Hello,

We supply small floor-care appliances to a large household-goods manufacturer for its entry range. They want a round robot vacuum cleaner that starts at one press and wanders about by itself. We need 200,000 a year. Our price is renegotiated every year, so we aim at 7.50 euros ex works, packed, falling by 3% a year.

It works on hard, level floors in dry rooms. It has to pass under furniture with 70 mm of room and between chair legs 280 mm apart, bristles included. It must free itself from walls and corners unaided, and travel at 0.15 m/s or more. Keep it under 600 g, so that it doesn't mark furniture when it bumps.

It should pick up dust, hair, fine sand and 1 mm crumbs, with a suction of 0.005 bar when the mouth is shut. It must sweep to within 5 mm of a skirting board that it runs along. The dust container holds at least 150 ml. The owner empties it from above without tools, and takes the filter out to wash it. A washable dusting cloth at least 100 mm wide follows the suction mouth.

It may draw 4 W while cleaning, and must run for 1.2 hours on a charge. Our standard charging lead gives 5 V and 0.5 A from a USB port and ends in a 3.5 x 1.35 mm barrel plug. A full charge may take six hours.

People will lean on it, so it must stand a 50 N push on top. With the dust container out, the 5.6 mm child's finger of IEC 61032 must not reach the fan.

Please tell us plainly what the price rules out.

Regards,
Purchasing, floor care

---

**What the brief comes down to**

Three things decide this design: 70 mm of height, a robot that gets out of corners by itself, and 7.50 euros. The loads are small. At 520 g and 0.22 m/s a bump carries 0.5 x 0.52 x 0.22² = 0.013 J, so a rigid wall can take it and no sprung bumper is needed. The worst load is the 50 N push, all of it over one front wheel.

**Getting out of corners with one motor**

The usual answer is two geared motors, one a side, with a bumper switch and a controller that reverses them. That means a second motor, a second set of gears, reversing drivers and a floating bumper, and the brushes still need a drive. The price rules it out.

Instead, one motor drives a turret that swivels freely at the front, at y = 75 from the body's centre. A vertical shaft on the swivel axis turns the axle through a 1:1 bevel pair. The torque that drives the axle also tries to swing the turret, and the grip of the two tyres resists it.

With the centre of mass near the body's centre, the nose carries 5.1 x 55/130 = 2.2 N. At a friction of 0.8 each tyre can hold about 0.9 N. The tyres have a radius of 10 mm and run 12.8 mm from the swivel axis. Balance needs (F1 - F2) x 12.8 = (F1 + F2) x 10, so the first tyre slips at a total pull of about 1 N. Below that the robot keeps its heading. When it is blocked, one tyre slips and the turret swings until it finds a free direction.

**The drive train**

A size 130 motor at 8,000 rpm drives three spur stages, 12:40, 12:40 and 12:42, or 38.9:1. The axle turns at 206 rpm, which on 20 mm tyres is 0.22 m/s. A 1 N pull needs 10 mN m. The two brushes, at an estimated 4 mN m each and half speed, need 4 more. The motor gives 1 x 38.9 x 0.62 = 24 mN m at an assumed efficiency of 62%.

Stalled, it gives 3.7 x 38.9 x 0.62 = 89 mN m. The vertical shaft carries that at 16 x 89/(π x 2.5³) = 29 MPa where it is 2.5 mm thick, and soft steel yields in shear at about 120. The bevel teeth, of module 0.9 with filleted roots, see an estimated 45 MPa, still to be confirmed in a stall test. The controller cuts the power after a second of stall.

The gears are greased acetal. The wheels of the first two stages belong to the same cluster gear, used twice, which saves a mould. The shafts are headed from steel wire and knurled where wheels are pressed on. Headed shafts are cheaper than turned ones at this volume. They run in plain moulded bores, where they rub at only π x 3.2 x 206/60 = 35 mm/s at their thickest. The wear of the bores in ABS has still to be shown in a life test.

**Brushes that reach the skirting**

Each brush turns at (±68, 65) and reaches 46 mm, so its tip passes 114 mm from the centre line, beside a wall of 115. Diagonally it stands 25 mm outside the shell. A second motor or a row of gears could drive the brushes, but two thin round belts from the vertical shaft cost less, and slip at about 9 mN m if hair jams a brush. An equal idler gear reverses one side, so both sweep inward at the front. Each brush has three tufts and clicks onto a hexagon.

**Fan under the dust box**

The fan could stand beside the box or under it. The box outline is about 92 cm² and 28 mm deep, or 255 ml. A fan beside it takes 100 ml, and the filter and chimney 36 ml, which leaves about 120. Growing the body to the 255 mm that the chair legs allow would restore the volume, but needs 23% more area of shell and base. The price decides against that, since there is height to spare.

So the layers stack: belly at 7 mm, exhaust chamber to 20.4, blower to 39.1, box floor over it at 42.1, filter to 51.2, box cover to 59, lid to 61.5. The raised floor costs the box 50 ml, and about 170 ml remain.

The impeller is 50 mm across and turns at 12,000 rpm on a flat size 320 motor. Its tip runs at 31 m/s, and 0.5 x 1.2 x 31² = 580 Pa, so 0.005 bar with the mouth shut is within reach. I estimate 1.6 l/s with a clean 21 cm² filter. In the intake tube, 2.9 cm² at its narrowest, that is up to 5.5 m/s, enough for fine sand and small crumbs.

The mouth's front lip is cut back to 4.5 mm above the floor to let crumbs in. The rear lip stays at 2 mm. The exhaust jet breaks on a closed floor, then leaves through a grille of 3.9 cm² at about 4 m/s, over floor that is already clean. A guard of bars and rings covers the fan inlet. Its radial gaps are 4.3 to 4.4 mm at their narrowest.

**A cloth that carries no weight**

A pad pressed on the floor would take load off the tyres, and the turret depends on their grip. The 110 mm cloth clings to a hook tape by its front edge, and its tail trails under its own weight.

**Energy and wiring**

4 W for 1.2 hours is 4.8 Wh. A 1.2 Ah lithium cell holds 4.4 and fails. One 18650 cell of 1.8 Ah holds 6.7. A single transistor switches both motors.

Four leads run from the board to the cell, the charging socket and the two motors. They lie on the base, and three of them are clipped to it, far below the belts. No wire crosses a joint, because the turret has no motor of its own. The cell's and the charger's plugs fit no other socket.

**Moulding nearly everything**

At 200,000 a year injection moulding suits every plastic piece. It asks for about a degree of draft on tall walls and for even walls, here 1.6 mm in the large ABS parts and 1.2 in the dust box. The shell, base, gearbox and blower housings are ABS. The dust box, impeller, rear wheels and brush hubs are PP. The tyres are pressed in natural rubber, and the felt and foam are die-cut. The lid needs one slide for its catches, and the two small belt pulleys and the brush spindles need slides too.

Motors, cell, belts, gear and wheel pins, tufts and screws are bought. All 20 tapping screws are 2.6 mm.

**Assembly and emptying**

The drive unit is built first: motor, pins, turret body, shaft and gears, then the gearbox cover, pulleys, axle and turret cover. It is screwed to the base from above. The spindles and belts follow, then the blower, rear wheels, socket and board. The leads are plugged in while everything is open. The shell then goes on, held by six screws from below and two more through the board. Cell, battery door, dust box, lid, port cap, tape, cloth and brushes complete it.

To empty it, the owner lifts the lid's rear edge with a nail, draws the lid out rearward, and lifts the box by its waist. The filter pulls off its outlet. One screw opens the battery door.

**Check against the brief**

- Height, 70 mm: met, 62.8 over the port cap.
- Chair legs, 280 mm: met, 255 across a brush.
- Mass, 600 g: 520 by estimate, to be weighed.
- Start, one press: met, one button sets both motors going.
- Speed, 0.15 m/s: met, 0.22 m/s at the motor's rated speed.
- Freeing itself: to be tested, also with dusty tyres.
- Suction and pick-up: to be tested. Coarse grit will stay on the floor.
- Skirting, 5 mm: met, 1 mm. The innermost part of a corner stays unswept.
- Dust container, 150 ml: missed. The box measures about 170, but only half lies below the chimney's top, and with no flap the rest can fall back when the fan stops, and dust falls out if the robot is turned over. The chimney needs a light flap that the air lifts and a weak spring shuts, upside down too; its drag, and whether it still opens with 150 ml in the box, have to be tested.
- Emptying and filter: met, no tools. The filter's detent is only about 0.2 mm deep, so two diameters are held to ±0.2. At worst that leaves 0.02 mm, and ribs under the box cover then keep the filter on its outlet.
- Cloth, 100 mm: met, 110. It dusts and does not scrub, and peels off to be washed.
- Power, 4 W: to be tested. The motors' ratings, 1.5 + 2.5 W, already use it up, and the board comes on top. But the drive needs only 14 of its motor's 24 mN m, so that motor should draw at least 0.42 mN m x 838 rad/s = 0.35 W less than its rating, which leaves room for the board at 3.7 V. A full cell gives 4.2 V, so the controller pulses the transistor to hold the motors to 3.7.
- Run time, 1.2 hours: met with a new cell, 6.7/4 = 1.7 hours.
- Charging: 1.8/0.5 = 3.6 hours plus the slow end of the charge; six hours to be tested. The socket takes the 3.5 x 1.35 mm plug.
- Push of 50 N: to be tested. If one front wheel takes it all, the axle's 2 mm end sees 50 x 3.3/0.785 = 210 MPa, which is near the yield of soft steel, and the plastic parts above it carry the same load. The axle is therefore headed from boron steel and hardened like a class 8.8 screw to a yield of 640 MPa, three times that stress, which adds a heat treatment.
- Child's finger, 5.6 mm: met at the fan inlet, where the widest radial gap is 4.4.
- Price, 7.50 euros falling by 3% a year: not costed. Pieces, moulds, assembly and packing have to be added up before release, with the sensors, brake and flap, and the yearly saving found. The single drive motor, rigid shell, shared gear and single switching transistor serve it.

What the price rules out is sensing, except at stairs. The robot does not see stairs and will drive off them, perhaps onto someone, and the button is its only manual stop. Infrared drop sensors under the base's rim must stop and brake it before a wheel reaches the edge; their number, the stopping distance and the cost have to be worked out. The 2 mm lip can also catch on rug edges.

The model below still lacks the sensors, brake and flap, which hold up its release.

design.py (build123d, millimetres) builds the pieces and their assembly, and ends with product, the parts list, where each made piece names the folder of its shop programs. Its other words: bodies: what moves as one, the first standing still; joins: how the copies of a body hold; joints: a tree, each at 0 in the pose drawn; after: joints that move first; holds_by: the pair that keeps a setting, or hand, or load; flexible: thin and springy; stops: copies that meet at the end of a range; couples: gears, screws, belts and cables; followers: pushed along until they touch; rolls: how it runs on the floor; cables: drawn only; order: each copy with the way it comes from, and how far; show: about six seconds of the product at work; comes_out: pulls right out; along: threaded on before the wire is fixed; in_place: wound, tied or threaded where it sits; limbs: a latch, tab or flap that bends as part of its piece; yearly: how many are made in a year; spec: the ratings, loads, sizes and flows of such a product; turn: leaves its place by turning; drives: what moves each axis; tolerances: datums, sizes and fits that matter, by piece. Part 1 of 3:

FILE: design.py
"""Round bump-and-go robot vacuum cleaner. +y is forward, z is up, the floor is z = 0."""

from functools import cache
from math import acos, atan2, cos, degrees, hypot, pi, radians, sin, sqrt, tan

from build123d import *


WALL, THIN, DRAFT, LEAD_IN = 1.6, 1.2, 1, 0.3
CUT = Mode.SUBTRACT
UP = (Align.CENTER, Align.CENTER, Align.MIN)

# Shell
BODY_R, SKIRT_Z, RIM_Z, TOP_Z = 115, 13.5, 58.5, 61.5
RIM_R, DISC_R, DISC_SLOPE, DISC_EDGE, SEAM_R, SEAM_Z = 114.2, 101.8, 0.2, 0.8, 103.4, 57.9
CEILING_Z = TOP_Z - WALL
GROOVE_Y, GROOVE_W, GROOVE_X, GROOVE_DEPTH = 11.5, 5, 110.5, 3
LID_W, LID_FRONT, LID_CORNER, LID_GAP = 148, 5, 15, 0.3
BUTTON_Y, BUTTON_W, BUTTON_L, BUTTON_CORNER, BUTTON_PROUD = 15.7, 27, 17, 3.5, 0.6
BUTTON_FLANGE, BUTTON_PLAY = 1.4, 0.4  # the play keeps a tall switch from being held down
CAP_Y, CAP_D, CAP_PROUD = 93.5, 16, 1.3
BUTTON_STOP_Z, BUTTON_TRAVEL = 57.5, 0.3
BUTTON_FLANGE_Z = BUTTON_STOP_Z - BUTTON_PLAY
PORT_D, PORT_Z, PLUG_WAY_D, JACK_D, JACK_FLANGE_D, JACK_FLANGE_H = 12.4, 56.5, 8.8, 8, 10, 1.5  # charging port under the cap
JACK_Z = PORT_Z - WALL - 0.3 - JACK_FLANGE_H
TONGUE_X, TONGUE_W, TONGUE_ROOT, TONGUE_REACH, TONGUE_PLAY, WINDOW_L = 40, 10, 1.3, 2.5, 0.1, 4  # the lid's front edge hooks under the top
CATCH_X, CATCH_Y, CATCH_W, CATCH_Z, CATCH_TIP_Z, BARB = 24, -94, 6.6, 51.5, 49.1, 0.5  # its rear edge clicks down
SLOT_L, SLOT_MOUTH, KEEPER_LEAN = 1.9, 0.8, 1.1
LID_PIVOT_Z, LID_TILT, LID_LEAVES = CEILING_Z + 0.3, 15, 22  # tilted so far, the lid draws out at this slope
NAIL_W, NAIL_H, NAIL_DEPTH = 24, 1, 3  # slot under the lid's rear edge, by which it is opened

# Dust well, dust box and filter
WELL_W, WELL_FRONT, WELL_R, WELL_Z = 132, -1, 92, 28.6
WELL_RIB, WELL_RIB_Y, RIB_RAMP = 1.1, (-15.5, -52.5), 20
INTAKE_Y, INTAKE_W, INTAKE_L, INTAKE_WALL, INTAKE_DRAFT = -13.5, 46, 6.5, 1.8, 0.6
LIP_Z, MOUTH_Z, INTAKE_TOP = 2, 4.5, 47
HUMP_R, HUMP_Z, INLET_R = 33.8, 40.5, 19
INLET_TOP = HUMP_Z + 4
BOX_PLAY, BOX_TOP, BOX_LIP_H, BOX_LIP_PLAY = 0.4, 57.8, 3, 0.15
LATCH_W, LATCH_L, LATCH_T, LATCH_LUG_W, LATCH_LUG = 10.6, 8, 1.5, 5, 0.9
BOX_Z, BOX_HUMP_Z = WELL_Z + 0.3, HUMP_Z + WALL  # the box sits on the hump, which shuts the way round its filter
OUTLET_Y, OUTLET_R, OUTLET_TOP, LUG = -57.5, 30, 49, 0.25
FILTER_D, FILTER_T, FILTER_SPOKES = 62, 1, 6
FILTER_STOPS, FILTER_STOP_L, FILTER_STOP_T, FILTER_PLAY = 4, 4, 0.9, 0.6
WAIST_Y, WAIST_X, WAIST_W = -34, 51.5, 24

# Base
BELLY_Z, BASE_R, BASE_RIM_Z, BASE_PARTING_Z = 7, 112.6, 18, 17.4
DECK_Z = BELLY_Z + WALL
POST_CIRCLE, POST_ANGLES, POST_Z = 104.5, (65, 115, -10, 190, -60, -120), 44
GUSSET_ANGLES = (20, 40, 80, 100, 140, 160, -25, -42, -90, -138, -155)
BOSS_R, PILOT_R, CLEAR_R, EAR_R = 2.8, 1.05, 1.45, 3.8  # for tapping screws of 2.6
BAY_X, BAY_Y, BAY_W, BAY_L, BAY_TOP = 82.5, 3, 22, 78, 34  # bay of an 18650 cell, whose connector lies above it
LANE_X, LANE_W, LANE_Z = 4.7, 4.2, 31
LEAD_HOLE = (BAY_X - LANE_X, 27)
CELL_D, CELL_L, CELL_Y, CELL_Z, CRADLE_PITCH = 18.6, 67, -1.5, 18.6, 40
DOOR_SCREW_Y, DOOR_GAP = BAY_Y - BAY_L / 2 - 5.5, 0.25
DOOR_TAB_W, DOOR_TAB_L, DOOR_RIB_X, DOOR_RIB_H = 12, 3, 8.5, 4.6
REAR_X, REAR_Y, REAR_D, REAR_W, REAR_HUB_W, REAR_PIN_D, REAR_PIN_L = 65, -55, 24, 9, 10.4, 3, 30
SADDLE_X, NIB_Z, NIB, NIB_L, FINGER_T, FINGER_H, FINGER_ROOM_W = 7.4, 10.9, 0.3, 2, 1.1, 3, 8
TAPE_Y, TAPE_W, TAPE_L, TAPE_T = -30, 95, 16, 2
MOP_W, MOP_T, MOP_CORNER, MOP_BEND_R, MOP_DROOP, MOP_TAIL = 110, 1.5, 4, 40, 14, 14
MOP_Z = BELLY_Z - TAPE_T - MOP_T
MOP_SLOPE = (MOP_Z - (2 * MOP_BEND_R + MOP_T) * (1 - cos(radians(MOP_DROOP)))) / sin(radians(MOP_DROOP))
WIRE_D, CHARGE_WIRE_D, CLIP_PINCH, CLIP_H = 1.3, 1.1, 0.25, 3.6
CLIPS = {"fan": [(-42, 2, 180), (-40, -30, 180)], "drive": [(-22, 26, -90)], "charge": [(42, 52, 0), (38, 78, 0)]}  # x, y and heading on the deck

# Gearbox and turret, placed from the turret's axis
TURRET_Y, TURRET_WELL_R, COLLAR_Z = 75, 19.5, 4.5
SHAFT_D, TIGHT_D, SNUG_D, RUNNING_D = 2, 1.98, 2.03, 2.2  # motor shafts, pins, and the seats of pulley and wheels
AXLE_D, AXLE_TIGHT_D, AXLE_RUNNING_D = 2.5, 2.48, 2.7  # seats of the gears; a tight bore only centres, and the knurl, 0.1 over size, carries the torque
COLLAR_D, COLLAR_RUNNING_D, SHOULDER_LEAD = 3.2, 3.4, 0.15  # the thick middle of the vertical shaft and of the axle
MODULE, BEVEL_MODULE, BACKLASH, SHIFT, BEVEL_FILLET = 0.5, 0.9, 0.2, 0.3, 0.3  # backlash and root fillet in modules
PINION_TEETH, WHEEL_TEETH, OUTPUT_TEETH, BEVEL_TEETH, PULLEY_TEETH = 12, 40, 42, 12, 24
STAGE = MODULE * (PINION_TEETH + WHEEL_TEETH) / 2
LAST_STAGE = MODULE * (PINION_TEETH + OUTPUT_TEETH) / 2
FIRST_GEAR = (0, -20)
DRIVE_MOTOR = (0, FIRST_GEAR[1] - STAGE)
SWING = acos((FIRST_GEAR[1] ** 2 + LAST_STAGE**2 - STAGE**2) / (-2 * FIRST_GEAR[1] * LAST_STAGE))
SECOND_GEAR = (-LAST_STAGE * sin(SWING), -LAST_STAGE * cos(SWING))
IDLER = (-MODULE * PULLEY_TEETH, 0)
CASE_W, CASE_L, CASE_AT, CASE_WALL = 35, 59, (-4, -16), 1.4
PLATE_Z, CASE_TOP = 28, 45.8
CASE_Z = PLATE_Z + WALL
CASE_SCREWS = [(17.3, -35), (-25.3, 9)]
MOUNT_SCREWS = [(25.5, 0), (-25.3, -9), (-25.3, -35)]
PINION_W, WHEEL_W, HUB_R = 4, 3, 2.3
OUTPUT_Z, SECOND_Z, FIRST_Z, PINION_Z = 32.2, 31.7, 35.2, 38.7
SLEEVE_TOP = OUTPUT_Z - 0.3
CLUSTER_H = PINION_W + WHEEL_W + 0.4
GEAR_PIN_Z, GEAR_PIN_L, DRIVE_MOTOR_Z, DRIVE_MOTOR_PITCH = 29, 16, 36.5, 12.3
DRIVE_SHAFT_L = PINION_Z + PINION_W - DRIVE_MOTOR_Z
PLATE_RIBS = 6
AXLE_Z, TYRE_D, TYRE_W, TYRE_LUGS, RIM_D = 10, 20, 5, 24, 15
TYRE_Z, TYRE_EDGE, TYRE_STRETCH, RIDGE_H, RIDGE_W = 0.8, 0.8, 0.35, 0.6, 1.2
RIDGE_Z = TYRE_Z + (TYRE_W - RIDGE_W) / 2
TURRET_R, TURRET_W, TURRET_TOP, THRUST_Z, NECK_D, NECK_TOP = 15, 18.6, 19.2, 20.2, 6.5, 31.5
TURRET_SCREW_Y, TURRET_SEAT_Z, PAN_Z, PAN_L = 10.8, 7.5, 2.4, 15.6
WHEEL_X = TURRET_W / 2 + 0.2
BEVEL_FRONT, BEVEL_BACK = 2.9, 7.7
SHAFT_Z, AXLE_L = AXLE_Z + BEVEL_FRONT, 2 * (WHEEL_X + TYRE_Z + TYRE_W)

# Brush drive
BRUSH_X, BRUSH_Y, BRUSH_REACH, BRUSH_PHASE, TUFTS = 68, 65, 46, -36, 3
BELT_Z, BELT_D, SMALL_PULLEY_R, LARGE_PULLEY_R, PULLEY_LIP = 50.2, 1.2, 4.5, 9, 0.7
PULLEY_GEAR_Z, PULLEY_GEAR_TOP, PULLEY_TOP = 46.3, 48.4, 52
IDLER_PIN_L, IDLER_HEAD_D, IDLER_HEAD_H = 11, 4, 1
PAD_Z, IDLER_SEAT_Z = PULLEY_GEAR_Z - 0.1, PULLEY_TOP + 0.3 - IDLER_PIN_L
DISH_R, DISH_Z, SPINDLE_D, JOURNAL_D, SPINDLE_SEAT_Z = 17, 17, 6, 7, 48.2
HEX_AF, HEX_Z, BRUSH_R, BRUSH_Z, BRUSH_RIM_Z = 4.5, 7, 10, 3, 10
TUFT_D, TUFT_ROOT_R, TUFT_ROOT_Z, TUFT_DROOP, TUFT_BEND = 2, 5, 7, 11, 2.1
SPINDLE_TOP, SPINDLE_PLAY, SPINDLE_SHOULDER = BELT_Z + 2, 0.5, DISH_Z - 1.2

# Blower, placed from the impeller's axis
FAN_Y, IMPELLER_R, VANES = -61.5, 25, 14
IMPELLER_Z, SHROUD_TOP, IMPELLER_TOP, BACK_PLATE_R, SHROUD_R = 27.1, 34.5, 36.5, 21, 21.8
SEAL_RING_T, LABYRINTH_GAP, LABYRINTH_END_GAP = 1, 0.4, 0.7
SCROLL_X, SCROLL_R, TONGUE_R, DUCT_W, DUCT_L = -2.5, 31, 27, 20.5, 38.5
CASING_Z, SPOUT_Z, SCROLL_TOP = 20.4, 18.4, 39.1
SCROLL_Z = CASING_Z + WALL
BLOWER_SCREWS = [(23.5, 26), (-28.5, 26), (24.5, -23), (-39, -22)]
EXHAUST_AT, EXHAUST_W, EXHAUST_L = (-23.25, -28.5), 15.5, 15
PLENUM_AT, PLENUM_W, PLENUM_L = (-7.7, -26.5), 49.5, 22
GRILLE_SLOTS, GRILLE_PITCH, GRILLE_W, GRILLE_L = 9, 3.6, 2.2, 20
FAN_MOTOR_Z, FAN_MOTOR_D, FAN_MOTOR_L, FAN_MOTOR_PITCH = 30.5, 24.4, 18.4, 17
SEAL_OD, SEAL_ID, SEAL_T = 52, 40, 2
GUARD_BARS, GUARD_H, GUARD_HUB_R, GUARD_RINGS = 6, 2.6, 3.6, (8.5, 14)

# Circuit board, placed from the button's axis
BOARD_Z, BOARD_T, BOARD_W, BOARD_REAR, BOARD_FRONT = 49, 1.6, 68, -7.5, 26
BOARD_SCREW_X, BOARD_HOLE_D, BOARD_CORNER, PEG_D, PEG_HOLE_D, PEG_OFFSET = 22, 2.9, 2, 1.6, 1.9, 3.3
SOCKET_MOUTH = BOARD_W / 2 - 0.9
BOARD_TOP = BOARD_Z + BOARD_T
PH, XH, ZH = (7.9, 6, 5.5, 2), (7.4, 7, 6.1, 2.5), (6, 5, 3.7, 1.5)  # JST side-entry sockets of two poles: width, depth, height, pitch
SOCKETS = {"fan": (-1, 10, PH), "drive": (-1, 20, PH), "cell": (1, 10, XH), "charge": (1, 20, ZH)}  # side, y and series
SWITCH_H = 5


def polar(radius, angle):
    return radius * cos(radians(angle)), radius * sin(radians(angle))


def heading(run):
    return degrees(atan2(run[1], run[0]))


def outline(*corners):
    """A polygon; a third number rounds that corner."""
    with BuildSketch() as sketch:
        with BuildLine():
            Polyline(*[c[:2] for c in corners], close=True)
        make_face()
        for x, y, radius in (c for c in corners if len(c) == 3):
            fillet(sketch.vertices().sort_by_distance((x, y, 0))[0], radius)
    return sketch.sketch


def pad(width, length, corner=0, at=(0, 0)):
    """A rectangle, with round corners if a radius is given."""
    with BuildSketch() as sketch:
        with Locations(at):
            RectangleRounded(width, length, corner) if corner else Rectangle(width, length)
    return sketch.sketch


def prism(sketch, z0, z1, mode=Mode.ADD, draft=DRAFT):
    """Extrudes the sketch from z0 to z1, narrowing toward z1."""
    solid = extrude(sketch, abs(z1 - z0), dir=(0, 0, 1), taper=draft, mode=Mode.PRIVATE)
    add(Pos(Z=z0) * (solid if z1 > z0 else solid.mirror(Plane.XY)), mode=mode)


def turned(*corners, mode=Mode.ADD):
    """Revolves a profile of (radius, z) corners about the z axis."""
    add(revolve(Plane.XZ * outline(*corners), Axis.Z, mode=Mode.PRIVATE), mode=mode)


def post(radius, z0, z1, mode=Mode.ADD, draft=DRAFT):
    """A round boss or hole from z0 to z1, narrowing toward z1."""
    turned((0, z0), (radius, z0), (radius - abs(z1 - z0) * tan(radians(draft)), z1), (0, z1), mode=mode)


def bore(diameter, z0, z1, lead=LEAD_IN):
    """A straight hole from z0 to z1, with a lead-in at z0."""
    r = diameter / 2
    turned((0, z0), (r + lead, z0), (r, z0 + (lead if z1 > z0 else -lead)), (r, z1), (0, z1), mode=CUT)


def pilot(z0, z1):
    """The cored pilot of a tapping screw, which enters at z0."""
    way = 1 if z1 > z0 else -1
    turned((0, z0), (PILOT_R + 0.35, z0), (PILOT_R, z0 + 0.5 * way), (PILOT_R - 0.11, z1), (0, z1), mode=CUT)


def across(sketch, width, mode=Mode.ADD):
    """Extrudes a (y, z) profile evenly to both sides along x."""
    add(extrude(Plane.YZ * sketch, width / 2, both=True, mode=Mode.PRIVATE), mode=mode)


def along(sketch, length, mode=Mode.ADD):
    """Extrudes an (x, z) profile evenly to both sides along y."""
    add(extrude(Plane.XZ * sketch, length / 2, both=True, mode=Mode.PRIVATE), mode=mode)


def symmetric(*half):
    """The outline of these corners and their mirror images."""
    return outline(*half, *[(-x, y) for x, y in reversed(half)])


def lead_d(lead):
    return CHARGE_WIRE_D if lead == "charge" else WIRE_D


def wire_clip(wire):
    """Two ribs on the deck, along y, that pinch a pair of wires, one over the other."""
    for side in (1, -1):
        prism(pad(1.1, 4, at=(side * (wire - CLIP_PINCH + 1.1) / 2, 0)), DECK_Z, DECK_Z + CLIP_H, draft=0.6)


POSTS = [polar(POST_CIRCLE, a) for a in POST_ANGLES]
BRUSHES = [(BRUSH_X, BRUSH_Y), (-BRUSH_X, BRUSH_Y)]
REAR_WHEELS = [(REAR_X, REAR_Y), (-REAR_X, REAR_Y)]
BOARD_SCREWS = [(BOARD_SCREW_X, 0), (-BOARD_SCREW_X, 0)]
BOARD_PEGS = [(BOARD_SCREW_X, -PEG_OFFSET), (-BOARD_SCREW_X - PEG_OFFSET, 0)]  # unlike, so that the board fits one way only
BOARD_POSTS = [(x, BUTTON_Y + y) for x, y in BOARD_SCREWS]
TURRET_SCREWS = [(0, TURRET_SCREW_Y), (0, -TURRET_SCREW_Y)]
DRIVE_MOTOR_SCREWS = [(DRIVE_MOTOR[0] + s * DRIVE_MOTOR_PITCH / 2, DRIVE_MOTOR[1]) for s in (1, -1)]
FAN_MOTOR_SCREWS = [(s * FAN_MOTOR_PITCH / 2, 0) for s in (1, -1)]
GRILLE = [((k - (GRILLE_SLOTS - 1) / 2) * GRILLE_PITCH, FAN_Y + PLENUM_AT[1]) for k in range(GRILLE_SLOTS)]
TONGUE_PLACES = [Pos(side * TONGUE_X, LID_FRONT) for side in (1, -1)]
CATCH_PLACES = [Pos(side * CATCH_X, CATCH_Y) * Rot(Z=180) for side in (1, -1)]
AT_TURRET, AT_FAN, AT_BUTTON, AT_CAP, AT_BAY = Pos(0, TURRET_Y), Pos(0, FAN_Y), Pos(0, BUTTON_Y), Pos(0, CAP_Y), Pos(BAY_X, BAY_Y)
AT_OUTLET, AT_JACK = Pos(SCROLL_X, OUTLET_Y), Pos(0, CAP_Y - TURRET_Y) * Rot(Z=90)  # the jack is placed from the turret's axis


# ---------------------------------------------------------------- shell, lid, button, cap


def disc_radius(z):
    return DISC_R + (TOP_Z - z) * DISC_SLOPE


def lid_plan(grow=0.0, inside=None):
    with BuildSketch() as plan:
        with Locations((0, LID_FRONT - BODY_R)):
            RectangleRounded(LID_W + 2 * grow, 2 * (BODY_R + grow), LID_CORNER + grow)
        if inside:
            Circle(inside, mode=Mode.INTERSECT)
    return plan.sketch


def well_plan(grow=0.0, width=WELL_W):
    with BuildSketch() as plan:
        with Locations((0, WELL_FRONT - BODY_R)):
            RectangleRounded(width + 2 * grow, 2 * (BODY_R + grow), 12 + grow)
        Circle(WELL_R + grow, mode=Mode.INTERSECT)
        fillet([v for v in plan.vertices() if v.Y < -WELL_R / 2 and abs(v.X) > width / 3], 12 + grow)
    return plan.sketch


def hump_plan(grow=0.0):
    """The raised part of the well's floor, over the blower."""
    r = HUMP_R + grow
    with BuildSketch() as plan:
        with BuildLine():
            ThreePointArc((SCROLL_X + r, FAN_Y), (SCROLL_X, FAN_Y + r), (SCROLL_X - r, FAN_Y))
            Polyline((SCROLL_X - r, FAN_Y), (SCROLL_X - r, -WELL_R - 5), (SCROLL_X + r, -WELL_R - 5), (SCROLL_X + r, FAN_Y))
        make_face()
    return plan.sketch


def intake_plan(grow=0.0):
    """The bore of the intake tube where it is narrowest, at the well's floor."""
    with BuildSketch() as plan:
        with Locations((0, INTAKE_Y)):
            SlotOverall(INTAKE_W + 2 * grow, INTAKE_L + 2 * grow)
    return plan.sketch


def intake_taper(z):
    return abs(z - WELL_Z) * tan(radians(INTAKE_DRAFT))


def well_rib():
    """A rib that centres the dust box; its top ramps into the wall."""
    foot = 7 * tan(radians(RIB_RAMP))
    with BuildPart() as rib:
        prism(outline((-0.8, -WELL_RIB - 0.5), (0.8, -WELL_RIB - 0.5), (0.8, 0.6), (-0.8, 0.6)), WELL_Z - 0.5, BOX_TOP, draft=0.7)
        across(outline((0.1, BOX_TOP), (-foot, BOX_TOP), (0.1 - foot, BOX_TOP - 7)), 2, CUT)
    return rib.part


def keeper():
    """The rib under which a catch of the lid clicks."""
    with BuildPart() as rib:
        across(outline((0, CATCH_Z), (1.3, CATCH_Z), (1.3 + KEEPER_LEAN, CEILING_Z - 1), (0, CEILING_Z - 1)), CATCH_W)
        along(symmetric((CATCH_W / 2 - 0.5, CATCH_Z), (CATCH_W / 2 - 0.4, CEILING_Z)), 10, Mode.INTERSECT)
    return rib.part


def catch_slot():
    """A funnel for a catch: a chamfered mouth, and a rear face that leans with the lid's swing."""
    neck, half = CEILING_Z - SLOT_MOUTH, CATCH_W / 2 + 0.2
    with BuildPart() as slot:
        across(outline((-SLOT_L, CEILING_Z), (0.6 - SLOT_L, CATCH_Z), (0, CATCH_Z), (KEEPER_LEAN, neck), (KEEPER_LEAN + SLOT_MOUTH, CEILING_Z)), 2 * CATCH_W)
        along(symmetric((half - 0.4, CATCH_Z), (half, neck), (half + SLOT_MOUTH, CEILING_Z)), 10, Mode.INTERSECT)
    return slot.part


def tongue_window():
    return pad(TONGUE_W + 0.5, WINDOW_L + TONGUE_REACH + 0.05, at=(0, (TONGUE_REACH + 0.05 - WINDOW_L) / 2))


def button_plan(grow=0.0):
    return pad(BUTTON_W + 2 * grow, BUTTON_L + 2 * grow, BUTTON_CORNER + grow)


def groove_plan(side, start, grow=0.0):
    return pad(20, GROOVE_W + 2 * grow, at=(side * (start - grow + 10), GROOVE_Y))


@cache
def make_shell():
    with BuildPart() as shell:
        # wall, rim, and the raised disc with a seam round its foot
        turned((BODY_R - WALL, SKIRT_Z), (BODY_R, SKIRT_Z), (RIM_R, RIM_Z, 1.2), (SEAM_R, RIM_Z), (SEAM_R - 0.1, SEAM_Z), (disc_radius(SEAM_Z), SEAM_Z), (DISC_R, TOP_Z, DISC_EDGE),
               (0, TOP_Z), (0, CEILING_Z), (DISC_R - 1.5, CEILING_Z, 0.5), (DISC_R - 0.8, SEAM_Z - 1.4, 1), (SEAM_R + 0.3, SEAM_Z - 1.4), (SEAM_R + 1.5, RIM_Z - WALL), (RIM_R - WALL, RIM_Z - WALL, 0.6))
        # the two grooves that mark off the bumper; the wall follows them inside
        with BuildPart():
            for side in (1, -1):
                prism(groove_plan(side, DISC_R - 1, WALL), SEAM_Z - 0.3, RIM_Z - GROOVE_DEPTH - WALL)
                prism(groove_plan(side, GROOVE_X, WALL), SEAM_Z - 0.3, SKIRT_Z)
            post(BODY_R - WALL / 2, SKIRT_Z, RIM_Z, Mode.INTERSECT)
            post(DISC_R - 0.5, RIM_Z - 6, RIM_Z, CUT, draft=3)
        with BuildPart(mode=CUT):
            for side in (1, -1):
                prism(groove_plan(side, DISC_R - 1), RIM_Z, RIM_Z - GROOVE_DEPTH)
                prism(groove_plan(side, GROOVE_X), RIM_Z, SKIRT_Z - 1)
            turned((0, RIM_Z), (disc_radius(RIM_Z), RIM_Z), (disc_radius(RIM_Z - 4), RIM_Z - 4), (0, RIM_Z - 4), mode=CUT)
        # seat of the lid
        prism(lid_plan(LID_GAP + WALL, DISC_R - 0.5), CEILING_Z - WALL, CEILING_Z + 0.2, draft=0)
        prism(lid_plan(LID_GAP), CEILING_Z, TOP_Z + 1, CUT, draft=0)
        prism(pad(NAIL_W + 2 * WALL, NAIL_DEPTH + WALL, at=(0, (NAIL_DEPTH + WALL) / 2 - DISC_R + 0.2)), CEILING_Z - 1, CEILING_Z - NAIL_H - 1.4, draft=0)
        prism(pad(NAIL_W, 2 * NAIL_DEPTH, 1, (0, -DISC_R)), CEILING_Z, CEILING_Z - NAIL_H, CUT, draft=0)
        # dust well, with its hump over the blower
        prism(well_plan(WALL), CEILING_Z, WELL_Z - WALL)
        with BuildPart(mode=CUT):
            prism(well_plan(), CEILING_Z, WELL_Z)
            prism(hump_plan(WALL), WELL_Z - WALL, HUMP_Z + WALL, CUT)
        prism(hump_plan(), WELL_Z - WALL, HUMP_Z, CUT)
        with Locations([Pos(side * WELL_W / 2, y) * Rot(Z=-90 * side) for side in (1, -1) for y in WELL_RIB_Y]):
            add(well_rib())
        with Locations(AT_FAN):
            post(INLET_R + 1.4, HUMP_Z + 1, INLET_TOP)
            post(INLET_R, HUMP_Z, INLET_TOP, CUT)
        # intake tube: one narrow bore up into the dust box keeps the air fast
        for end in (LIP_Z, INTAKE_TOP):
            prism(intake_plan(INTAKE_WALL), WELL_Z, end, draft=INTAKE_DRAFT)
        chamfer(shell.faces().filter_by(Plane.XY).sort_by_distance((0, INTAKE_Y, INTAKE_TOP))[0].edges(), 0.5)
        for end in (LIP_Z, INTAKE_TOP):
            prism(intake_plan(intake_taper(end)), end, WELL_Z, CUT, draft=INTAKE_DRAFT)
        # its front lip is cut back to let crumbs in; the rear lip stays low, and is bevelled to ride over a floor strip
        prism(intake_plan(intake_taper(LIP_Z) + 0.6), LIP_Z, LIP_Z + 1.5, CUT, draft=25)
        across(outline((INTAKE_Y, LIP_Z), (INTAKE_Y + INTAKE_L / 2, MOUTH_Z), (INTAKE_Y + INTAKE_L, MOUTH_Z + 1), (INTAKE_Y + INTAKE_L, LIP_Z)), 2 * INTAKE_W, CUT)
        # windows for the lid's tongues, whose tips stop on the far wall; slots and keepers for its catches
        with Locations(TONGUE_PLACES):
            prism(pad(TONGUE_W + 3, 3, at=(0, TONGUE_REACH - 0.3)), CEILING_Z, CEILING_Z - WALL, draft=0)
            prism(tongue_window(), CEILING_Z - WALL, CEILING_Z, CUT, draft=0)
        with Locations(CATCH_PLACES):
            add(keeper())
            add(catch_slot(), mode=CUT)
        # the button's opening and guide, and the board's bosses
        with Locations(AT_BUTTON):
            prism(button_plan(0.25 + THIN), CEILING_Z, BUTTON_STOP_Z)
            prism(button_plan(0.28), BUTTON_STOP_Z, TOP_Z, CUT)
            prism(button_plan(0.78), BUTTON_STOP_Z, BUTTON_STOP_Z + 1, CUT, draft=30)
            with Locations(BOARD_SCREWS):
                post(BOSS_R, CEILING_Z, BOARD_TOP)
                pilot(BOARD_TOP, CEILING_Z)
        # charging port; a cone under its floor centres the socket's flange, and the floor keeps it down
        with Locations(AT_CAP):
            seat, floor = JACK_FLANGE_D / 2 + 0.25, PORT_Z - WALL
            post(PORT_D / 2 + WALL, CEILING_Z, floor - 2.3)
            post(PORT_D / 2, TOP_Z, PORT_Z, CUT)
            turned((0, PORT_Z), (PLUG_WAY_D / 2, PORT_Z), (PLUG_WAY_D / 2, floor), (seat, floor), (seat + 0.05, floor - 1), (seat + 1.1, floor - 2.3), (0, floor - 2.3), mode=CUT)
        # stops over the brush spindles, which take the push when a brush is clicked on
        with Locations(BRUSHES):
            post(3.4, CEILING_Z, SPINDLE_TOP + SPINDLE_PLAY, draft=0.6)
            post(2.35, SPINDLE_TOP + SPINDLE_PLAY, CEILING_Z, CUT, draft=0.6)
        # bosses for the base, each tied to the wall
        with Locations([Rot(Z=a) * Pos(POST_CIRCLE, 0) for a in POST_ANGLES]):
            post(BOSS_R, RIM_Z - WALL + 0.3, POST_Z, draft=0.6)
            prism(pad(7.4, 1.2, at=(5.5, 0)), RIM_Z - WALL, POST_Z + 3, draft=0.6)
            pilot(POST_Z, SEAM_Z - 1.3)
    return shell.part


TONGUE_TIP_Z = CEILING_Z - TONGUE_PLAY - 0.35


def lid_tongue():
    top, low = CEILING_Z - TONGUE_PLAY, CEILING_Z - TONGUE_PLAY - THIN
    with BuildPart() as tongue:
        across(outline((-TONGUE_ROOT, CEILING_Z), (-0.6, low), (TONGUE_REACH, low), (TONGUE_REACH, TONGUE_TIP_Z), (TONGUE_REACH - 0.8, top), (0, top), (0, CEILING_Z)), TONGUE_W)
        prism(tongue_plan(), low, CEILING_Z, Mode.INTERSECT, draft=0)
    return tongue.part


def tongue_plan():
    return symmetric((TONGUE_W / 2, -TONGUE_ROOT), (TONGUE_W / 2, 0.8), (TONGUE_W / 2 - 1.2, TONGUE_REACH))


def lid_catch():
    """A leg with a ramped barb, tapered both ways at its tip."""
    root, half = CEILING_Z - 0.4, CATCH_W / 2
    with BuildPart() as catch:
        across(outline((-1.7, CEILING_Z), (-1.3, root), (-0.95, CATCH_TIP_Z), (-0.4, CATCH_TIP_Z), (BARB, CATCH_Z - 0.9), (BARB, CATCH_Z - 0.7), (-0.1, CATCH_Z + 0.14), (-0.1, root), (0.3, CEILING_Z)), CATCH_W)
        along(symmetric((half - 1.2, CATCH_TIP_Z), (half - 0.1, CATCH_Z + 1), (half, CEILING_Z)), 10, Mode.INTERSECT)
    return catch.part


@cache
def make_lid():
    with BuildPart() as lid:
        turned((0, CEILING_Z), (disc_radius(CEILING_Z), CEILING_Z), (DISC_R, TOP_Z, DISC_EDGE), (0, TOP_Z))
        prism(lid_plan(), CEILING_Z, TOP_Z, Mode.INTERSECT, draft=5)
        with Locations(TONGUE_PLACES):
            add(lid_tongue())
        with Locations(CATCH_PLACES):
            add(lid_catch())
    return lid.part


@cache
def make_start_button():
    """Smoked polycarbonate, through which the board's two lamps shine."""
    top = TOP_Z + BUTTON_PROUD
    with BuildPart() as button:
        prism(button_plan(), BUTTON_FLANGE_Z, top)
        fillet(button.edges().group_by(Axis.Z)[-1], 0.5)
        prism(button_plan(BUTTON_FLANGE), BUTTON_FLANGE_Z - THIN, BUTTON_FLANGE_Z, draft=0)  # flange
        prism(button_plan(-THIN), BUTTON_FLANGE_Z - THIN, top - THIN, CUT)
        plunger = BOARD_TOP + SWITCH_H
        for size in ((7, THIN), (THIN, 7)):  # a cross-shaped stem, whose toes keep the button on the switch until the shell comes down
            prism(pad(*size), top - THIN, plunger - 0.8, draft=0.5)
        post(2.4, plunger - 0.8, plunger, CUT, draft=8)
    return button.part


@cache
def make_port_cap():
    r, top = PORT_D / 2, TOP_Z + CAP_PROUD
    with BuildPart() as cap:
        turned((0, top), (CAP_D / 2 - 0.1, top, 0.7), (CAP_D / 2, TOP_Z), (r - 0.05, TOP_Z), (r - 0.05, TOP_Z - 1.4), (r + 0.2, TOP_Z - 2), (r + 0.2, TOP_Z - 2.4),
               (r - 0.4, TOP_Z - 3.2), (r - 1.1, TOP_Z - 3.2), (r - THIN, TOP_Z), (0, TOP_Z))  # a ring on the hollow plug grips the port
    return cap.part


# ---------------------------------------------------------------- base and running gear


def wheel_arch(grow=0.0):
    """The room round a rear wheel."""
    r, z = REAR_D / 2 + 1.2 + grow, REAR_D / 2
    with BuildPart() as arch:
        with BuildSketch(Plane.YZ):
            with BuildLine():
                ThreePointArc((r, z + 0.5), (0, z + r), (-r, z + 0.5))
                Polyline((-r, z + 0.5), (-r - 0.2, BELLY_Z), (r + 0.2, BELLY_Z), (r, z + 0.5))
            make_face()
        extrude(amount=REAR_W, both=True)
        prism(pad(REAR_W + 2.2 + 2 * grow, 3 * r), BELLY_Z, z + r + 1, Mode.INTERSECT)
    return arch.part


def finger_room(side, grow=0.0):
    """The opening round the two fingers that hold one end of a rear wheel's pin; its far wall stops the pin."""
    end = REAR_PIN_L / 2 + 0.6
    return pad(end - SADDLE_X + 2 * grow, FINGER_ROOM_W + 2 * grow, at=(side * (end + SADDLE_X) / 2, 0))


def nib_windows():
    with BuildPart() as windows:
        for side in (1, -1):
            prism(finger_room(side, 4.2 * tan(radians(3))), NIB_Z + 4.2, NIB_Z, draft=3)
    return windows.part


def pin_fingers():
    """Four springy fingers beside a rear wheel's pin, each with a nib under it."""
    inner, tip, low = REAR_PIN_D / 2 + 0.15, REAR_PIN_L / 2 - 0.7, NIB_Z - FINGER_H / 2
    with BuildPart() as fingers:
        for side in (1, -1):
            for way in (1, -1):
                prism(pad(tip - SADDLE_X + 0.6, FINGER_T, at=(side * (tip + SADDLE_X - 0.6) / 2, way * (inner + FINGER_T / 2))), low, low + FINGER_H, draft=0)
                with Locations((side * (tip - NIB_L / 2), 0)):
                    across(outline((way * inner, low), (way * inner, NIB_Z), (way * (REAR_PIN_D / 2 - NIB), NIB_Z), (way * (REAR_PIN_D / 2 - NIB), NIB_Z - 0.4)), NIB_L)
    return fingers.part


def tab_slot():
    """The opening in the cell bay's front wall, for the door's tab."""
    with BuildPart() as slot:
        prism(pad(DOOR_TAB_W + 3.6, 8.6, at=(0, BAY_L / 2 + 1)), BAY_TOP + WALL + 0.5, DECK_Z, draft=3)
    return slot.part


def lead_hole(grow=0.0):
    """The cell lead's way through the bay's roof; it passes the plug."""
    return pad(8 + 2 * grow, 8 + 2 * grow, 1, LEAD_HOLE)


def rim_notches():
    """Room in the base's rim for the shell's grooves; they also clock the shell."""
    with BuildPart() as notches:
        for side in (1, -1):
            prism(groove_plan(side, GROOVE_X, WALL), BASE_RIM_Z, SKIRT_Z - 0.3, draft=3)
        post(BASE_R + 1, SKIRT_Z - 1, BASE_RIM_Z, Mode.INTERSECT, draft=-4)
    return notches.part


@cache
def make_base():
    pin_z = REAR_D / 2
    with BuildPart() as base:
        turned((0, BELLY_Z), (BASE_R - 0.2, BELLY_Z, 6), (BASE_R, BASE_PARTING_Z), (BASE_R - 0.5, BASE_RIM_Z), (BASE_R - WALL, BASE_RIM_Z), (BASE_R - 0.2 - WALL, DECK_Z, 6 - WALL), (0, DECK_Z))
        add(rim_notches(), mode=CUT)
        with Locations([Rot(Z=a - 90) for a in GUSSET_ANGLES]):
            across(outline((BASE_R - 8, DECK_Z - 0.5), (BASE_R - 3.4, DECK_Z - 0.5), (BASE_R - 0.9, SKIRT_Z - 1.5), (BASE_R - 0.9, SKIRT_Z + 0.5), (BASE_R - 2.5, SKIRT_Z + 0.5)), 1)
        # hollow posts under the shell's bosses; the middle two carry the board on pegs, and their screws clamp it to the shell
        for places, top in ((POSTS, POST_Z), (BOARD_POSTS, BOARD_Z)):
            with Locations(places):
                post(4.65, DECK_Z - 0.3, top, draft=0.7)
                post(3.15, BELLY_Z, top - WALL, CUT, draft=0.7)
                post(CLEAR_R, top - WALL, top, CUT)
        with Locations([AT_BUTTON * Pos(*at, BOARD_Z) for at in BOARD_PEGS]):
            turned((0, 0), (PEG_D / 2, 0), (PEG_D / 2, 1.1), (PEG_D / 2 - 0.3, 1.4), (0, 1.4))
        # turret well with its collar, and the gearbox's bosses
        with Locations(AT_TURRET):
            post(TURRET_WELL_R + 1.95, DECK_Z, PLATE_Z)
            post(TURRET_WELL_R + 1.95, BELLY_Z, COLLAR_Z)
            with Locations([Rot(Z=heading(at)) for at in MOUNT_SCREWS[:2]]):
                prism(pad(5, 2.4, at=(TURRET_WELL_R + 3, 0)), DECK_Z, PLATE_Z - 3, draft=0.7)
            post(TURRET_WELL_R + 0.4, COLLAR_Z, PLATE_Z, CUT)
            with Locations(MOUNT_SCREWS):
                post(BOSS_R + 0.1, DECK_Z, PLATE_Z, draft=0.7)
                pilot(PLATE_Z, PLATE_Z - 8)
                post(1.5, BELLY_Z, PLATE_Z - 8 - THIN, CUT)
        # brush dishes, and the posts in which the spindles run
        low, high, seat = SPINDLE_D / 2 + 0.1, JOURNAL_D / 2 + 0.1, SPINDLE_SEAT_Z - 0.05
        with BuildPart():
            with Locations(BRUSHES):
                turned((0, DECK_Z), (DISH_R + 0.5, DECK_Z), (13.8, 11.4), (13.6, DISH_Z + WALL, 1.5), (5.25, DISH_Z + WALL), (4.9, seat), (0, seat))
            post(BASE_R - 2.5, DECK_Z, seat, Mode.INTERSECT)  # the dishes end inside the rounded edge
        with Locations(BRUSHES):
            turned((0, BELLY_Z), (DISH_R, BELLY_Z), (12.2, 10.5), (12, DISH_Z), (low, DISH_Z), (low, DISH_Z + 3), (high, seat - 3), (high, seat - 0.3), (high + 0.3, seat), (0, seat), mode=CUT)
        prism(intake_plan(INTAKE_WALL + 0.3), BELLY_Z, DECK_Z, CUT, draft=0)
        # rear wheel pockets; each pin bears on two saddles, and clicks past two nibs at each end
        with Locations(REAR_WHEELS):
            add(wheel_arch(1.4))
            prism(pad(REAR_PIN_L + 4.2, FINGER_ROOM_W + 3, 1), DECK_Z, pin_z + 2.9)
            add(wheel_arch(), mode=CUT)
            prism(pad(2 * SADDLE_X + 1, REAR_PIN_D + 0.4), BELLY_Z, pin_z + REAR_PIN_D / 2, CUT)
            for side in (1, -1):
                prism(finger_room(side, (NIB_Z - BELLY_Z) * tan(radians(DRAFT))), BELLY_Z, NIB_Z, CUT)
            add(nib_windows(), mode=CUT)
            add(pin_fingers())
        for lead, clips in CLIPS.items():
            with Locations([Pos(x, y) * Rot(Z=turn) for x, y, turn in clips]):
                wire_clip(lead_d(lead))
        # cell bay, with two cradles, two lanes for the leads, and end stops
        with Locations(AT_BAY):
            prism(pad(BAY_W + 2 * WALL, BAY_L + 2 * WALL, 1.5 + WALL), DECK_Z, BAY_TOP + WALL)
            prism(pad(BAY_W, BAY_L, 1.5), BELLY_Z, BAY_TOP, CUT)
            add(tab_slot(), mode=CUT)
        with BuildPart():
            for way in (1, -1):
                prism(pad(BAY_W + 1.5, 1.4, at=(BAY_X, CELL_Y + way * CRADLE_PITCH / 2)), BAY_TOP + 0.5, DECK_Z, draft=0.6)
            r = CELL_D / 2 + 0.1
            with BuildSketch(Plane.XZ.offset(-CELL_Y)):
                with Locations((BAY_X, CELL_Z)):
                    Circle(r)
                add(outline((BAY_X - r, CELL_Z), (BAY_X - r - 0.2, BELLY_Z), (BAY_X + r + 0.2, BELLY_Z), (BAY_X + r, CELL_Z)))
            extrude(amount=CELL_L / 2, both=True, mode=CUT)
            for side in (1, -1):
                prism(pad(LANE_W + 0.4, CELL_L, at=(BAY_X + side * LANE_X, CELL_Y)), CELL_Z, BAY_TOP + 1, CUT)
        for side in (1, -1):
            prism(pad(5.2, 1.5, at=(BAY_X + side * (BAY_W / 2 - 1.9), CELL_Y + CELL_L / 2 + 1.1)), BAY_TOP + 0.5, CELL_Z - 3, draft=0.6)
        prism(lead_hole(), BAY_TOP, BAY_TOP + WALL, CUT)
        prism(pad(11.6, 10.6, 1, (BAY_X, DOOR_SCREW_Y - 0.4)), DECK_Z, DECK_Z + WALL, draft=0)
        with Locations((BAY_X, DOOR_SCREW_Y)):
            post(BOSS_R, DECK_Z, DECK_Z + 9)
            prism(pad(8.4, 14, 4, (0, 2.8)), BELLY_Z, DECK_Z, CUT, draft=0)
            pilot(DECK_Z, DECK_Z + 7.6)
        # the blower's bosses, and the exhaust chamber: the jet breaks on its closed floor, and leaves slowly by the grille, over floor that is already clean
        with Locations(AT_FAN):
            with Locations(BLOWER_SCREWS):
                post(BOSS_R, DECK_Z, CASING_Z)
                pilot(CASING_Z, DECK_Z)
            prism(plenum_plan(WALL), DECK_Z, CASING_Z)
            prism(plenum_plan(), CASING_Z, DECK_Z, CUT)
        with Locations(GRILLE):
            prism(pad(GRILLE_W, GRILLE_L, 1), BELLY_Z, DECK_Z, CUT)
    return base.part


@cache
def make_battery_door():
    front = BAY_L / 2 - DOOR_GAP
    with BuildPart() as door:
        with BuildSketch(Plane.XY.offset(BELLY_Z)):
            RectangleRounded(BAY_W - 2 * DOOR_GAP, 2 * front, 1.3)
            add(pad(7.9, 14, 3.75, (0, DOOR_SCREW_Y - BAY_Y + 3.05)))
        extrude(amount=WALL)
        across(outline((front - 5, DECK_Z), (front + DOOR_TAB_L, DECK_Z), (front + DOOR_TAB_L, DECK_Z + THIN), (front, DECK_Z + WALL), (front - 2, DECK_Z + WALL)), DOOR_TAB_W)
        for side in (1, -1):  # two deep ribs beside the cell make a channel of the door
            prism(pad(THIN, 2 * front - 2, at=(side * DOOR_RIB_X, 0)), DECK_Z, DECK_Z + DOOR_RIB_H)
        prism(pad(THIN, CELL_L - 10, at=(0, CELL_Y - BAY_Y)), DECK_Z, CELL_Z - CELL_D / 2)
        with Locations((0, DOOR_SCREW_Y - BAY_Y)):
            post(CLEAR_R, BELLY_Z, DECK_Z, CUT)
    return door.part


@cache
def make_rear_wheel():
    r, w, hole = REAR_D / 2, REAR_W / 2, REAR_PIN_D / 2 + 0.1
    half = [(hole, REAR_HUB_W / 2 - LEAD_IN), (hole + LEAD_IN, REAR_HUB_W / 2), (hole + 1.35, REAR_HUB_W / 2), (hole + 1.5, 0.7), (r - 1.8, 0.7), (r - 1.7, w), (r - 0.35, w, 1)]
    with BuildPart() as wheel:
        turned(*half, (r, 0), *[(c[0], -c[1], *c[2:]) for c in reversed(half)])
    return wheel.part


@cache
def make_hook_tape():
    with BuildPart() as tape:
        Box(TAPE_W, TAPE_L, TAPE_T, align=UP)
    return tape.part


@cache
def make_mop_pad():
    """A limp microfibre cloth, as it hangs: its front clings to the hook tape, and its tail trails on the floor under its own weight, about 0.02 N."""
    radius = MOP_BEND_R + MOP_T / 2
    with BuildPart() as mop:
        with BuildSketch(Plane.YZ):
            with BuildLine():
                held = Line((TAPE_L / 2, MOP_Z + MOP_T / 2), (-TAPE_L / 2, MOP_Z + MOP_T / 2))
                droop = JernArc(held @ 1, held % 1, radius, MOP_DROOP)
                slope = Line(droop @ 1, droop @ 1 + (droop % 1) * MOP_SLOPE)
                landing = JernArc(slope @ 1, slope % 1, radius, -MOP_DROOP)
                Line(landing @ 1, landing @ 1 + (landing % 1) * MOP_TAIL)
            trace(line_width=MOP_T)
        extrude(amount=MOP_W / 2, both=True)
        ends = mop.edges().filter_by(Axis.Z).group_by(Axis.Y)
        fillet(ends[0] + ends[-1], MOP_CORNER)
    return mop.part


# ---------------------------------------------------------------- dust box and filter


def box_plan(z, grow=0.0):
    """The outside of the dust box at height z."""
    return well_plan(grow - BOX_PLAY - (CEILING_Z - z) * tan(radians(DRAFT)), WELL_W - 2 * WELL_RIB)


def waist(grow=0.0):
    """Cuts the two hollows by which finger and thumb lift the box."""
    for side in (1, -1):
        prism(pad(40, WAIST_W + 2 * grow, 6 + grow, (side * (WAIST_X - grow + 20), WAIST_Y)), BOX_Z, BOX_TOP + THIN, CUT)


LATCH_PLACES = [Pos(side * (WAIST_X + (BOX_TOP - BOX_Z) * tan(radians(DRAFT))), WAIST_Y, BOX_TOP) * Rot(Z=-90 * side) for side in (1, -1)]  # on the rim, with y pointing outward


def latch_window():
    """The opening in a latch of the cover, which takes the box's lug."""
    with BuildPart() as window:
        prism(pad(LATCH_LUG_W + 1.4, 3.2, at=(0, 1.2)), THIN, -LATCH_L - 0.1, draft=3)
    return window.part


def latch():
    """A springy loop, whose bevelled bar rides over the lug."""
    end = -LATCH_L - 3
    with BuildPart() as loop:
        prism(pad(LATCH_W, LATCH_T + 0.9, at=(0, LATCH_T / 2 - 0.35)), 0, THIN)
        prism(pad(LATCH_W, LATCH_T, at=(0, LATCH_T / 2 + 0.1)), 0, end, draft=0.6)
        across(outline((0, end), (LATCH_LUG + 0.1, end), (0, end + 2.2)), LATCH_W, CUT)
    return loop.part


@cache
def make_dust_box():
    chimney = INTAKE_WALL + 0.3
    with BuildPart() as box:
        prism(box_plan(BOX_TOP), BOX_TOP, BOX_Z)
        waist()
        chamfer(box.edges().group_by(Axis.Z)[0], 0.7)
        with BuildPart(mode=CUT):
            prism(box_plan(BOX_TOP, -THIN), BOX_TOP, BOX_Z + THIN)
            waist(THIN)
            prism(hump_plan(WALL + BOX_PLAY + THIN), BOX_Z, BOX_HUMP_Z + THIN, CUT)
        prism(hump_plan(WALL + BOX_PLAY), BOX_Z, BOX_HUMP_Z, CUT)
        # chimney round the intake tube; it keeps only the dust below its top from falling back, and its long close gap lets little air by
        prism(intake_plan(chimney + THIN), BOX_Z, INTAKE_TOP, draft=INTAKE_DRAFT)
        prism(intake_plan(chimney), BOX_Z, INTAKE_TOP, CUT, draft=INTAKE_DRAFT)
        prism(intake_plan(chimney + 0.7), BOX_Z, BOX_Z + 1.4, CUT, draft=30)
        # outlet, with three lugs for the filter frame
        lug = Plane.XZ * outline((OUTLET_R - 0.2, OUTLET_TOP - 1.9), (OUTLET_R + LUG, OUTLET_TOP - 1.45), (OUTLET_R + LUG, OUTLET_TOP - 1.1), (OUTLET_R - 0.2, OUTLET_TOP - 0.2))
        with Locations(AT_OUTLET):
            turned((OUTLET_R - THIN, BOX_HUMP_Z + THIN), (OUTLET_R + 0.05, BOX_HUMP_Z + THIN), (OUTLET_R - 0.03, OUTLET_TOP - 0.3), (OUTLET_R - 0.3, OUTLET_TOP), (OUTLET_R - THIN + 0.1, OUTLET_TOP))
            with PolarLocations(0, 3):
                add(revolve(lug, Axis.Z, 13, mode=Mode.PRIVATE))
        with Locations(AT_FAN):
            bore(2 * INLET_R + 3.6, BOX_HUMP_Z, BOX_HUMP_Z + THIN, 0.5)
        with Locations(LATCH_PLACES):
            prism(pad(LATCH_LUG_W, 2 * LATCH_LUG), 0, -LATCH_L, draft=0.6)
    return box.part


@cache
def make_dust_box_cover():
    """Two latches hold it on, and the suction draws it tight. They lie in the waist, so the hand that lifts the box presses them home; a nail flicks them open."""
    lip = THIN + BOX_LIP_PLAY
    with BuildPart() as cover:
        prism(box_plan(BOX_TOP), BOX_TOP, BOX_TOP + THIN)
        waist()
        with BuildPart():  # the lip drops into the box
            prism(box_plan(BOX_TOP, -lip), BOX_TOP, BOX_TOP - BOX_LIP_H)
            waist(lip)
            with BuildPart(mode=CUT):
                prism(box_plan(BOX_TOP, 0.1 - lip - THIN), BOX_TOP - BOX_LIP_H, BOX_TOP)
                waist(lip + THIN)
        # ribs over the filter's rim keep it on the outlet when the robot is turned over
        with Locations(AT_OUTLET):
            with PolarLocations(OUTLET_R - THIN / 2, FILTER_STOPS, 180 / FILTER_STOPS):
                prism(pad(FILTER_STOP_L, FILTER_STOP_T), BOX_TOP, OUTLET_TOP + THIN + FILTER_T + FILTER_PLAY, draft=0.6)
        with Locations(LATCH_PLACES):
            add(latch())
            add(latch_window(), mode=CUT)
    return cover.part


@cache
def make_filter_frame():
    """It seats on the outlet's rim, and its bead clicks under the lugs."""
    r, low, top = OUTLET_R, BOX_HUMP_Z + THIN + 2, OUTLET_TOP + THIN
    skirt = r + LUG + 0.12
    with BuildPart() as frame:
        turned((skirt + 0.1, low), (skirt + 1.25, low), (skirt + 1.15, top), (r - 2.5, top), (r - 2.5, OUTLET_TOP), (skirt, OUTLET_TOP), (skirt, OUTLET_TOP - 1.45), (r + 0.03, OUTLET_TOP - 1.8), (r + 0.03, OUTLET_TOP - 2.3))
        with BuildSketch(Plane.XY.offset(OUTLET_TOP)):
            Circle(3.5)
            with PolarLocations(r / 2, FILTER_SPOKES):
                Rectangle(r - 2, 1.6)
        extrude(amount=THIN)
    return frame.part


@cache
def make_filter_cloth():
    with BuildPart() as cloth:
        Cylinder(FILTER_D / 2, FILTER_T, align=UP)
    return cloth.part

# ---------------------------------------------------------------- gears


def flank(teeth, shift, reach, module=MODULE):
    """Radius and half angle of a 20 degree involute tooth at its root, on its flank and at its tip."""
    pitch, angle = module * teeth / 2, radians(20)
    base, root, tip = pitch * cos(angle), pitch + (shift - 1.25) * module, pitch + (shift + reach) * module
    involute = lambda a: tan(a) - a
    half = module * (pi / 2 + 2 * shift * tan(angle) - BACKLASH / 2) / (2 * pitch) + involute(angle)
    start = max(base, root)
    radii = [root] * (root < base) + [start, (start + tip) / 2, tip]
    return [(r, degrees(half - involute(acos(min(base / r, 1))))) for r in radii]


@cache
def gear_plan(teeth, shift=0.0):
    """A spur gear of module 0.5, with a tooth on the x axis; a pinion's tips are shortened to keep a land."""
    points = flank(teeth, shift, 0.9 if shift > 0 else 1)
    rise, fall = ([polar(r, side * a) for r, a in points] for side in (-1, 1))
    with BuildLine() as tooth:
        for side in (rise, fall):
            ThreePointArc(*side[-3:])
            if len(side) > 3:
                Line(*side[:2])
        Line(rise[-1], fall[-1])
        Line(fall[0], polar(points[0][0], 360 / teeth - points[0][1]))
    with BuildSketch() as plan:
        add(Face(Wire([edge.rotate(Axis.Z, 360 * k / teeth) for k in range(teeth) for edge in tooth.edges()])))
    return plan.sketch


@cache
def make_motor_pinion():
    with BuildPart() as pinion:
        extrude(gear_plan(PINION_TEETH, SHIFT), PINION_W, dir=(0, 0, 1))
        bore(TIGHT_D, 0, PINION_W)
    return pinion.part


def web_recess(teeth, z, hub):
    """Thins a wheel from above, between its hub and its rim."""
    rim = MODULE * teeth / 2 - 2.2
    turned((hub, z + 1.5), (rim - 0.1, z + 1.5), (rim, z + WHEEL_W), (hub, z + WHEEL_W), mode=CUT)


@cache
def make_cluster_gear():
    with BuildPart() as gear:
        extrude(gear_plan(PINION_TEETH, SHIFT), PINION_W, dir=(0, 0, 1))
        prism(gear_plan(WHEEL_TEETH, -SHIFT), PINION_W, PINION_W + WHEEL_W, draft=0)
        web_recess(WHEEL_TEETH, PINION_W, HUB_R)
        post(HUB_R, PINION_W + 1.5, CLUSTER_H)
        bore(RUNNING_D, 0, CLUSTER_H)
    return gear.part


@cache
def make_output_gear():
    with BuildPart() as gear:
        extrude(gear_plan(OUTPUT_TEETH, -SHIFT), WHEEL_W, dir=(0, 0, 1))
        web_recess(OUTPUT_TEETH, 0, HUB_R + 0.2)
        post(HUB_R + 0.2, 1.5, 2 * WHEEL_W)
        bore(AXLE_TIGHT_D, 0, 2 * WHEEL_W, SHOULDER_LEAD)
    return gear.part


BEVEL_R = BEVEL_MODULE * BEVEL_TEETH / 2
BEVEL_TIP = (BEVEL_R + 0.9 * BEVEL_MODULE / sqrt(2), BEVEL_R - 0.9 * BEVEL_MODULE / sqrt(2))
BEVEL_HEEL = (BEVEL_R - 1.2, BEVEL_R + 1.2)


@cache
def make_bevel_gear():
    """A mitre gear with its apex at the origin and a gap on the x axis; its teeth bear the stalled motor."""
    cone, virtual = BEVEL_R * sqrt(2), BEVEL_TEETH * sqrt(2)
    side = [polar(r, 180 / virtual - a) for r, a in flank(virtual, 0, 1.3, BEVEL_MODULE)]

    def gap(size):
        back = Plane((0, 0, 2 * BEVEL_R * size), x_dir=(1, 0, -1), z_dir=(1, 0, 1))
        left, right = ([(x * size, way * y * size) for x, y in side] for way in (1, -1))
        with BuildSketch(back) as section:
            with BuildLine():
                ThreePointArc(*left[-3:])
                ThreePointArc(*right[-3:])
                Line(left[-1], right[-1])
                Polyline(*left[-3::-1], *right[:-2])
            make_face()
            fillet(section.vertices().group_by(Axis.X)[0], BEVEL_FILLET * BEVEL_MODULE * size)
        return section.sketch

    with BuildPart() as gear:
        turned((0, BEVEL_FRONT), (BEVEL_FRONT * BEVEL_TIP[0] / BEVEL_TIP[1], BEVEL_FRONT), BEVEL_TIP, BEVEL_HEEL, (2.7, BEVEL_HEEL[1]), (2.65, BEVEL_BACK), (0, BEVEL_BACK))
        with PolarLocations(0, BEVEL_TEETH):
            add(loft([gap(3 / cone), gap(1.1)], ruled=True, mode=Mode.PRIVATE), mode=CUT)
        for ends in ((BEVEL_BACK, BEVEL_FRONT), (BEVEL_FRONT, BEVEL_BACK - 1)):
            bore(AXLE_TIGHT_D, *ends, SHOULDER_LEAD)
    return gear.part


def belt_groove(pitch):
    """The corners of a pulley's rim, from below to above, for a round belt."""
    seat = pitch - BELT_D / 2
    return [(pitch + PULLEY_LIP, BELT_Z - 1), (seat, BELT_Z - 0.4), (seat, BELT_Z + 0.4), (pitch + PULLEY_LIP, BELT_Z + 1)]


def geared_pulley(hole):
    with BuildPart() as pulley:
        prism(gear_plan(PULLEY_TEETH), PULLEY_GEAR_Z, PULLEY_GEAR_TOP, draft=0)
        turned((0, PULLEY_GEAR_TOP), (SMALL_PULLEY_R + PULLEY_LIP, PULLEY_GEAR_TOP), *belt_groove(SMALL_PULLEY_R), (SMALL_PULLEY_R + PULLEY_LIP, PULLEY_TOP), (0, PULLEY_TOP))
        turned((HUB_R - 0.1, PULLEY_GEAR_Z), (4.3, PULLEY_GEAR_Z), (3.2, PULLEY_GEAR_TOP - 0.2), (HUB_R, PULLEY_GEAR_TOP - 0.2), mode=CUT)
        bore(hole, PULLEY_GEAR_Z, PULLEY_TOP, SHOULDER_LEAD)
    return pulley.part


@cache
def make_drive_pulley():
    return geared_pulley(TIGHT_D)


@cache
def make_idler_pulley():
    return geared_pulley(RUNNING_D)


def shaft_profile(*steps):
    """A shaft from z = 0 with chamfered ends; each step is a diameter and the z at which it ends."""
    starts = [0, *[z for _, z in steps[:-1]]]
    side = [(d / 2, z) for (d, end), start in zip(steps, starts) for z in (start, end)]
    first, (last, length) = side[0][0], side[-1]
    return [(0, 0), (first - 0.25, 0), (first, 0.3), *side[1:-1], (last, length - 0.3), (last - 0.25, length), (0, length)]


# Each wheel stops on a shoulder, and passes no other wheel's knurl on its way there.
SHAFT_PROFILE = shaft_profile(*[(d, z - SHAFT_Z) for d, z in ((AXLE_D, AXLE_Z + BEVEL_BACK), (COLLAR_D, OUTPUT_Z), (AXLE_D, PULLEY_GEAR_Z), (SHAFT_D, PULLEY_TOP))])
AXLE_PROFILE = shaft_profile(*[(d, x + AXLE_L / 2) for d, x in ((SHAFT_D, -WHEEL_X), (AXLE_D, 0.3 - BEVEL_BACK), (COLLAR_D, BEVEL_FRONT), (AXLE_D, WHEEL_X), (SHAFT_D, AXLE_L / 2))])
IDLER_PIN_PROFILE = [*shaft_profile((SHAFT_D, IDLER_PIN_L))[:3], (SHAFT_D / 2, IDLER_PIN_L), (IDLER_HEAD_D / 2, IDLER_PIN_L), (IDLER_HEAD_D / 2, IDLER_PIN_L + IDLER_HEAD_H - 0.3),
                     (IDLER_HEAD_D / 2 - 0.3, IDLER_PIN_L + IDLER_HEAD_H), (0, IDLER_PIN_L + IDLER_HEAD_H)]


@cache
def make_vertical_shaft():
    with BuildPart() as shaft:
        turned(*SHAFT_PROFILE)
    return shaft.part


@cache
def make_drive_axle():
    with BuildPart() as axle:
        turned(*AXLE_PROFILE)
    return axle.part


@cache
def make_idler_pin():
    with BuildPart() as pin:
        turned(*IDLER_PIN_PROFILE)
    return pin.part


# ---------------------------------------------------------------- gearbox and turret


def case_plan(grow=0.0):
    return pad(CASE_W + 2 * grow, CASE_L + 2 * grow, 8 + grow, CASE_AT)


def flatted(radius, width, at=(0, 0), turn=0):
    """A circle with two flats, which face y unless it is turned."""
    with BuildSketch() as plan:
        with Locations(at):
            Circle(radius)
            Rectangle(3 * radius, width, rotation=turn, mode=Mode.INTERSECT)
    return plan.sketch


def ears(screws, toward):
    """A lug round each screw, which runs toward a point."""
    with BuildSketch() as plan:
        for at in screws:
            aim = toward(at)
            with Locations(Pos(*at) * Rot(Z=heading((aim[0] - at[0], aim[1] - at[1]))) * Pos(2.5, 0)):
                SlotCenterToCenter(5, 2 * EAR_R)
    return plan.sketch


def neck_radius(z):
    return NECK_D / 2 - (z - THRUST_Z) * tan(radians(0.6))
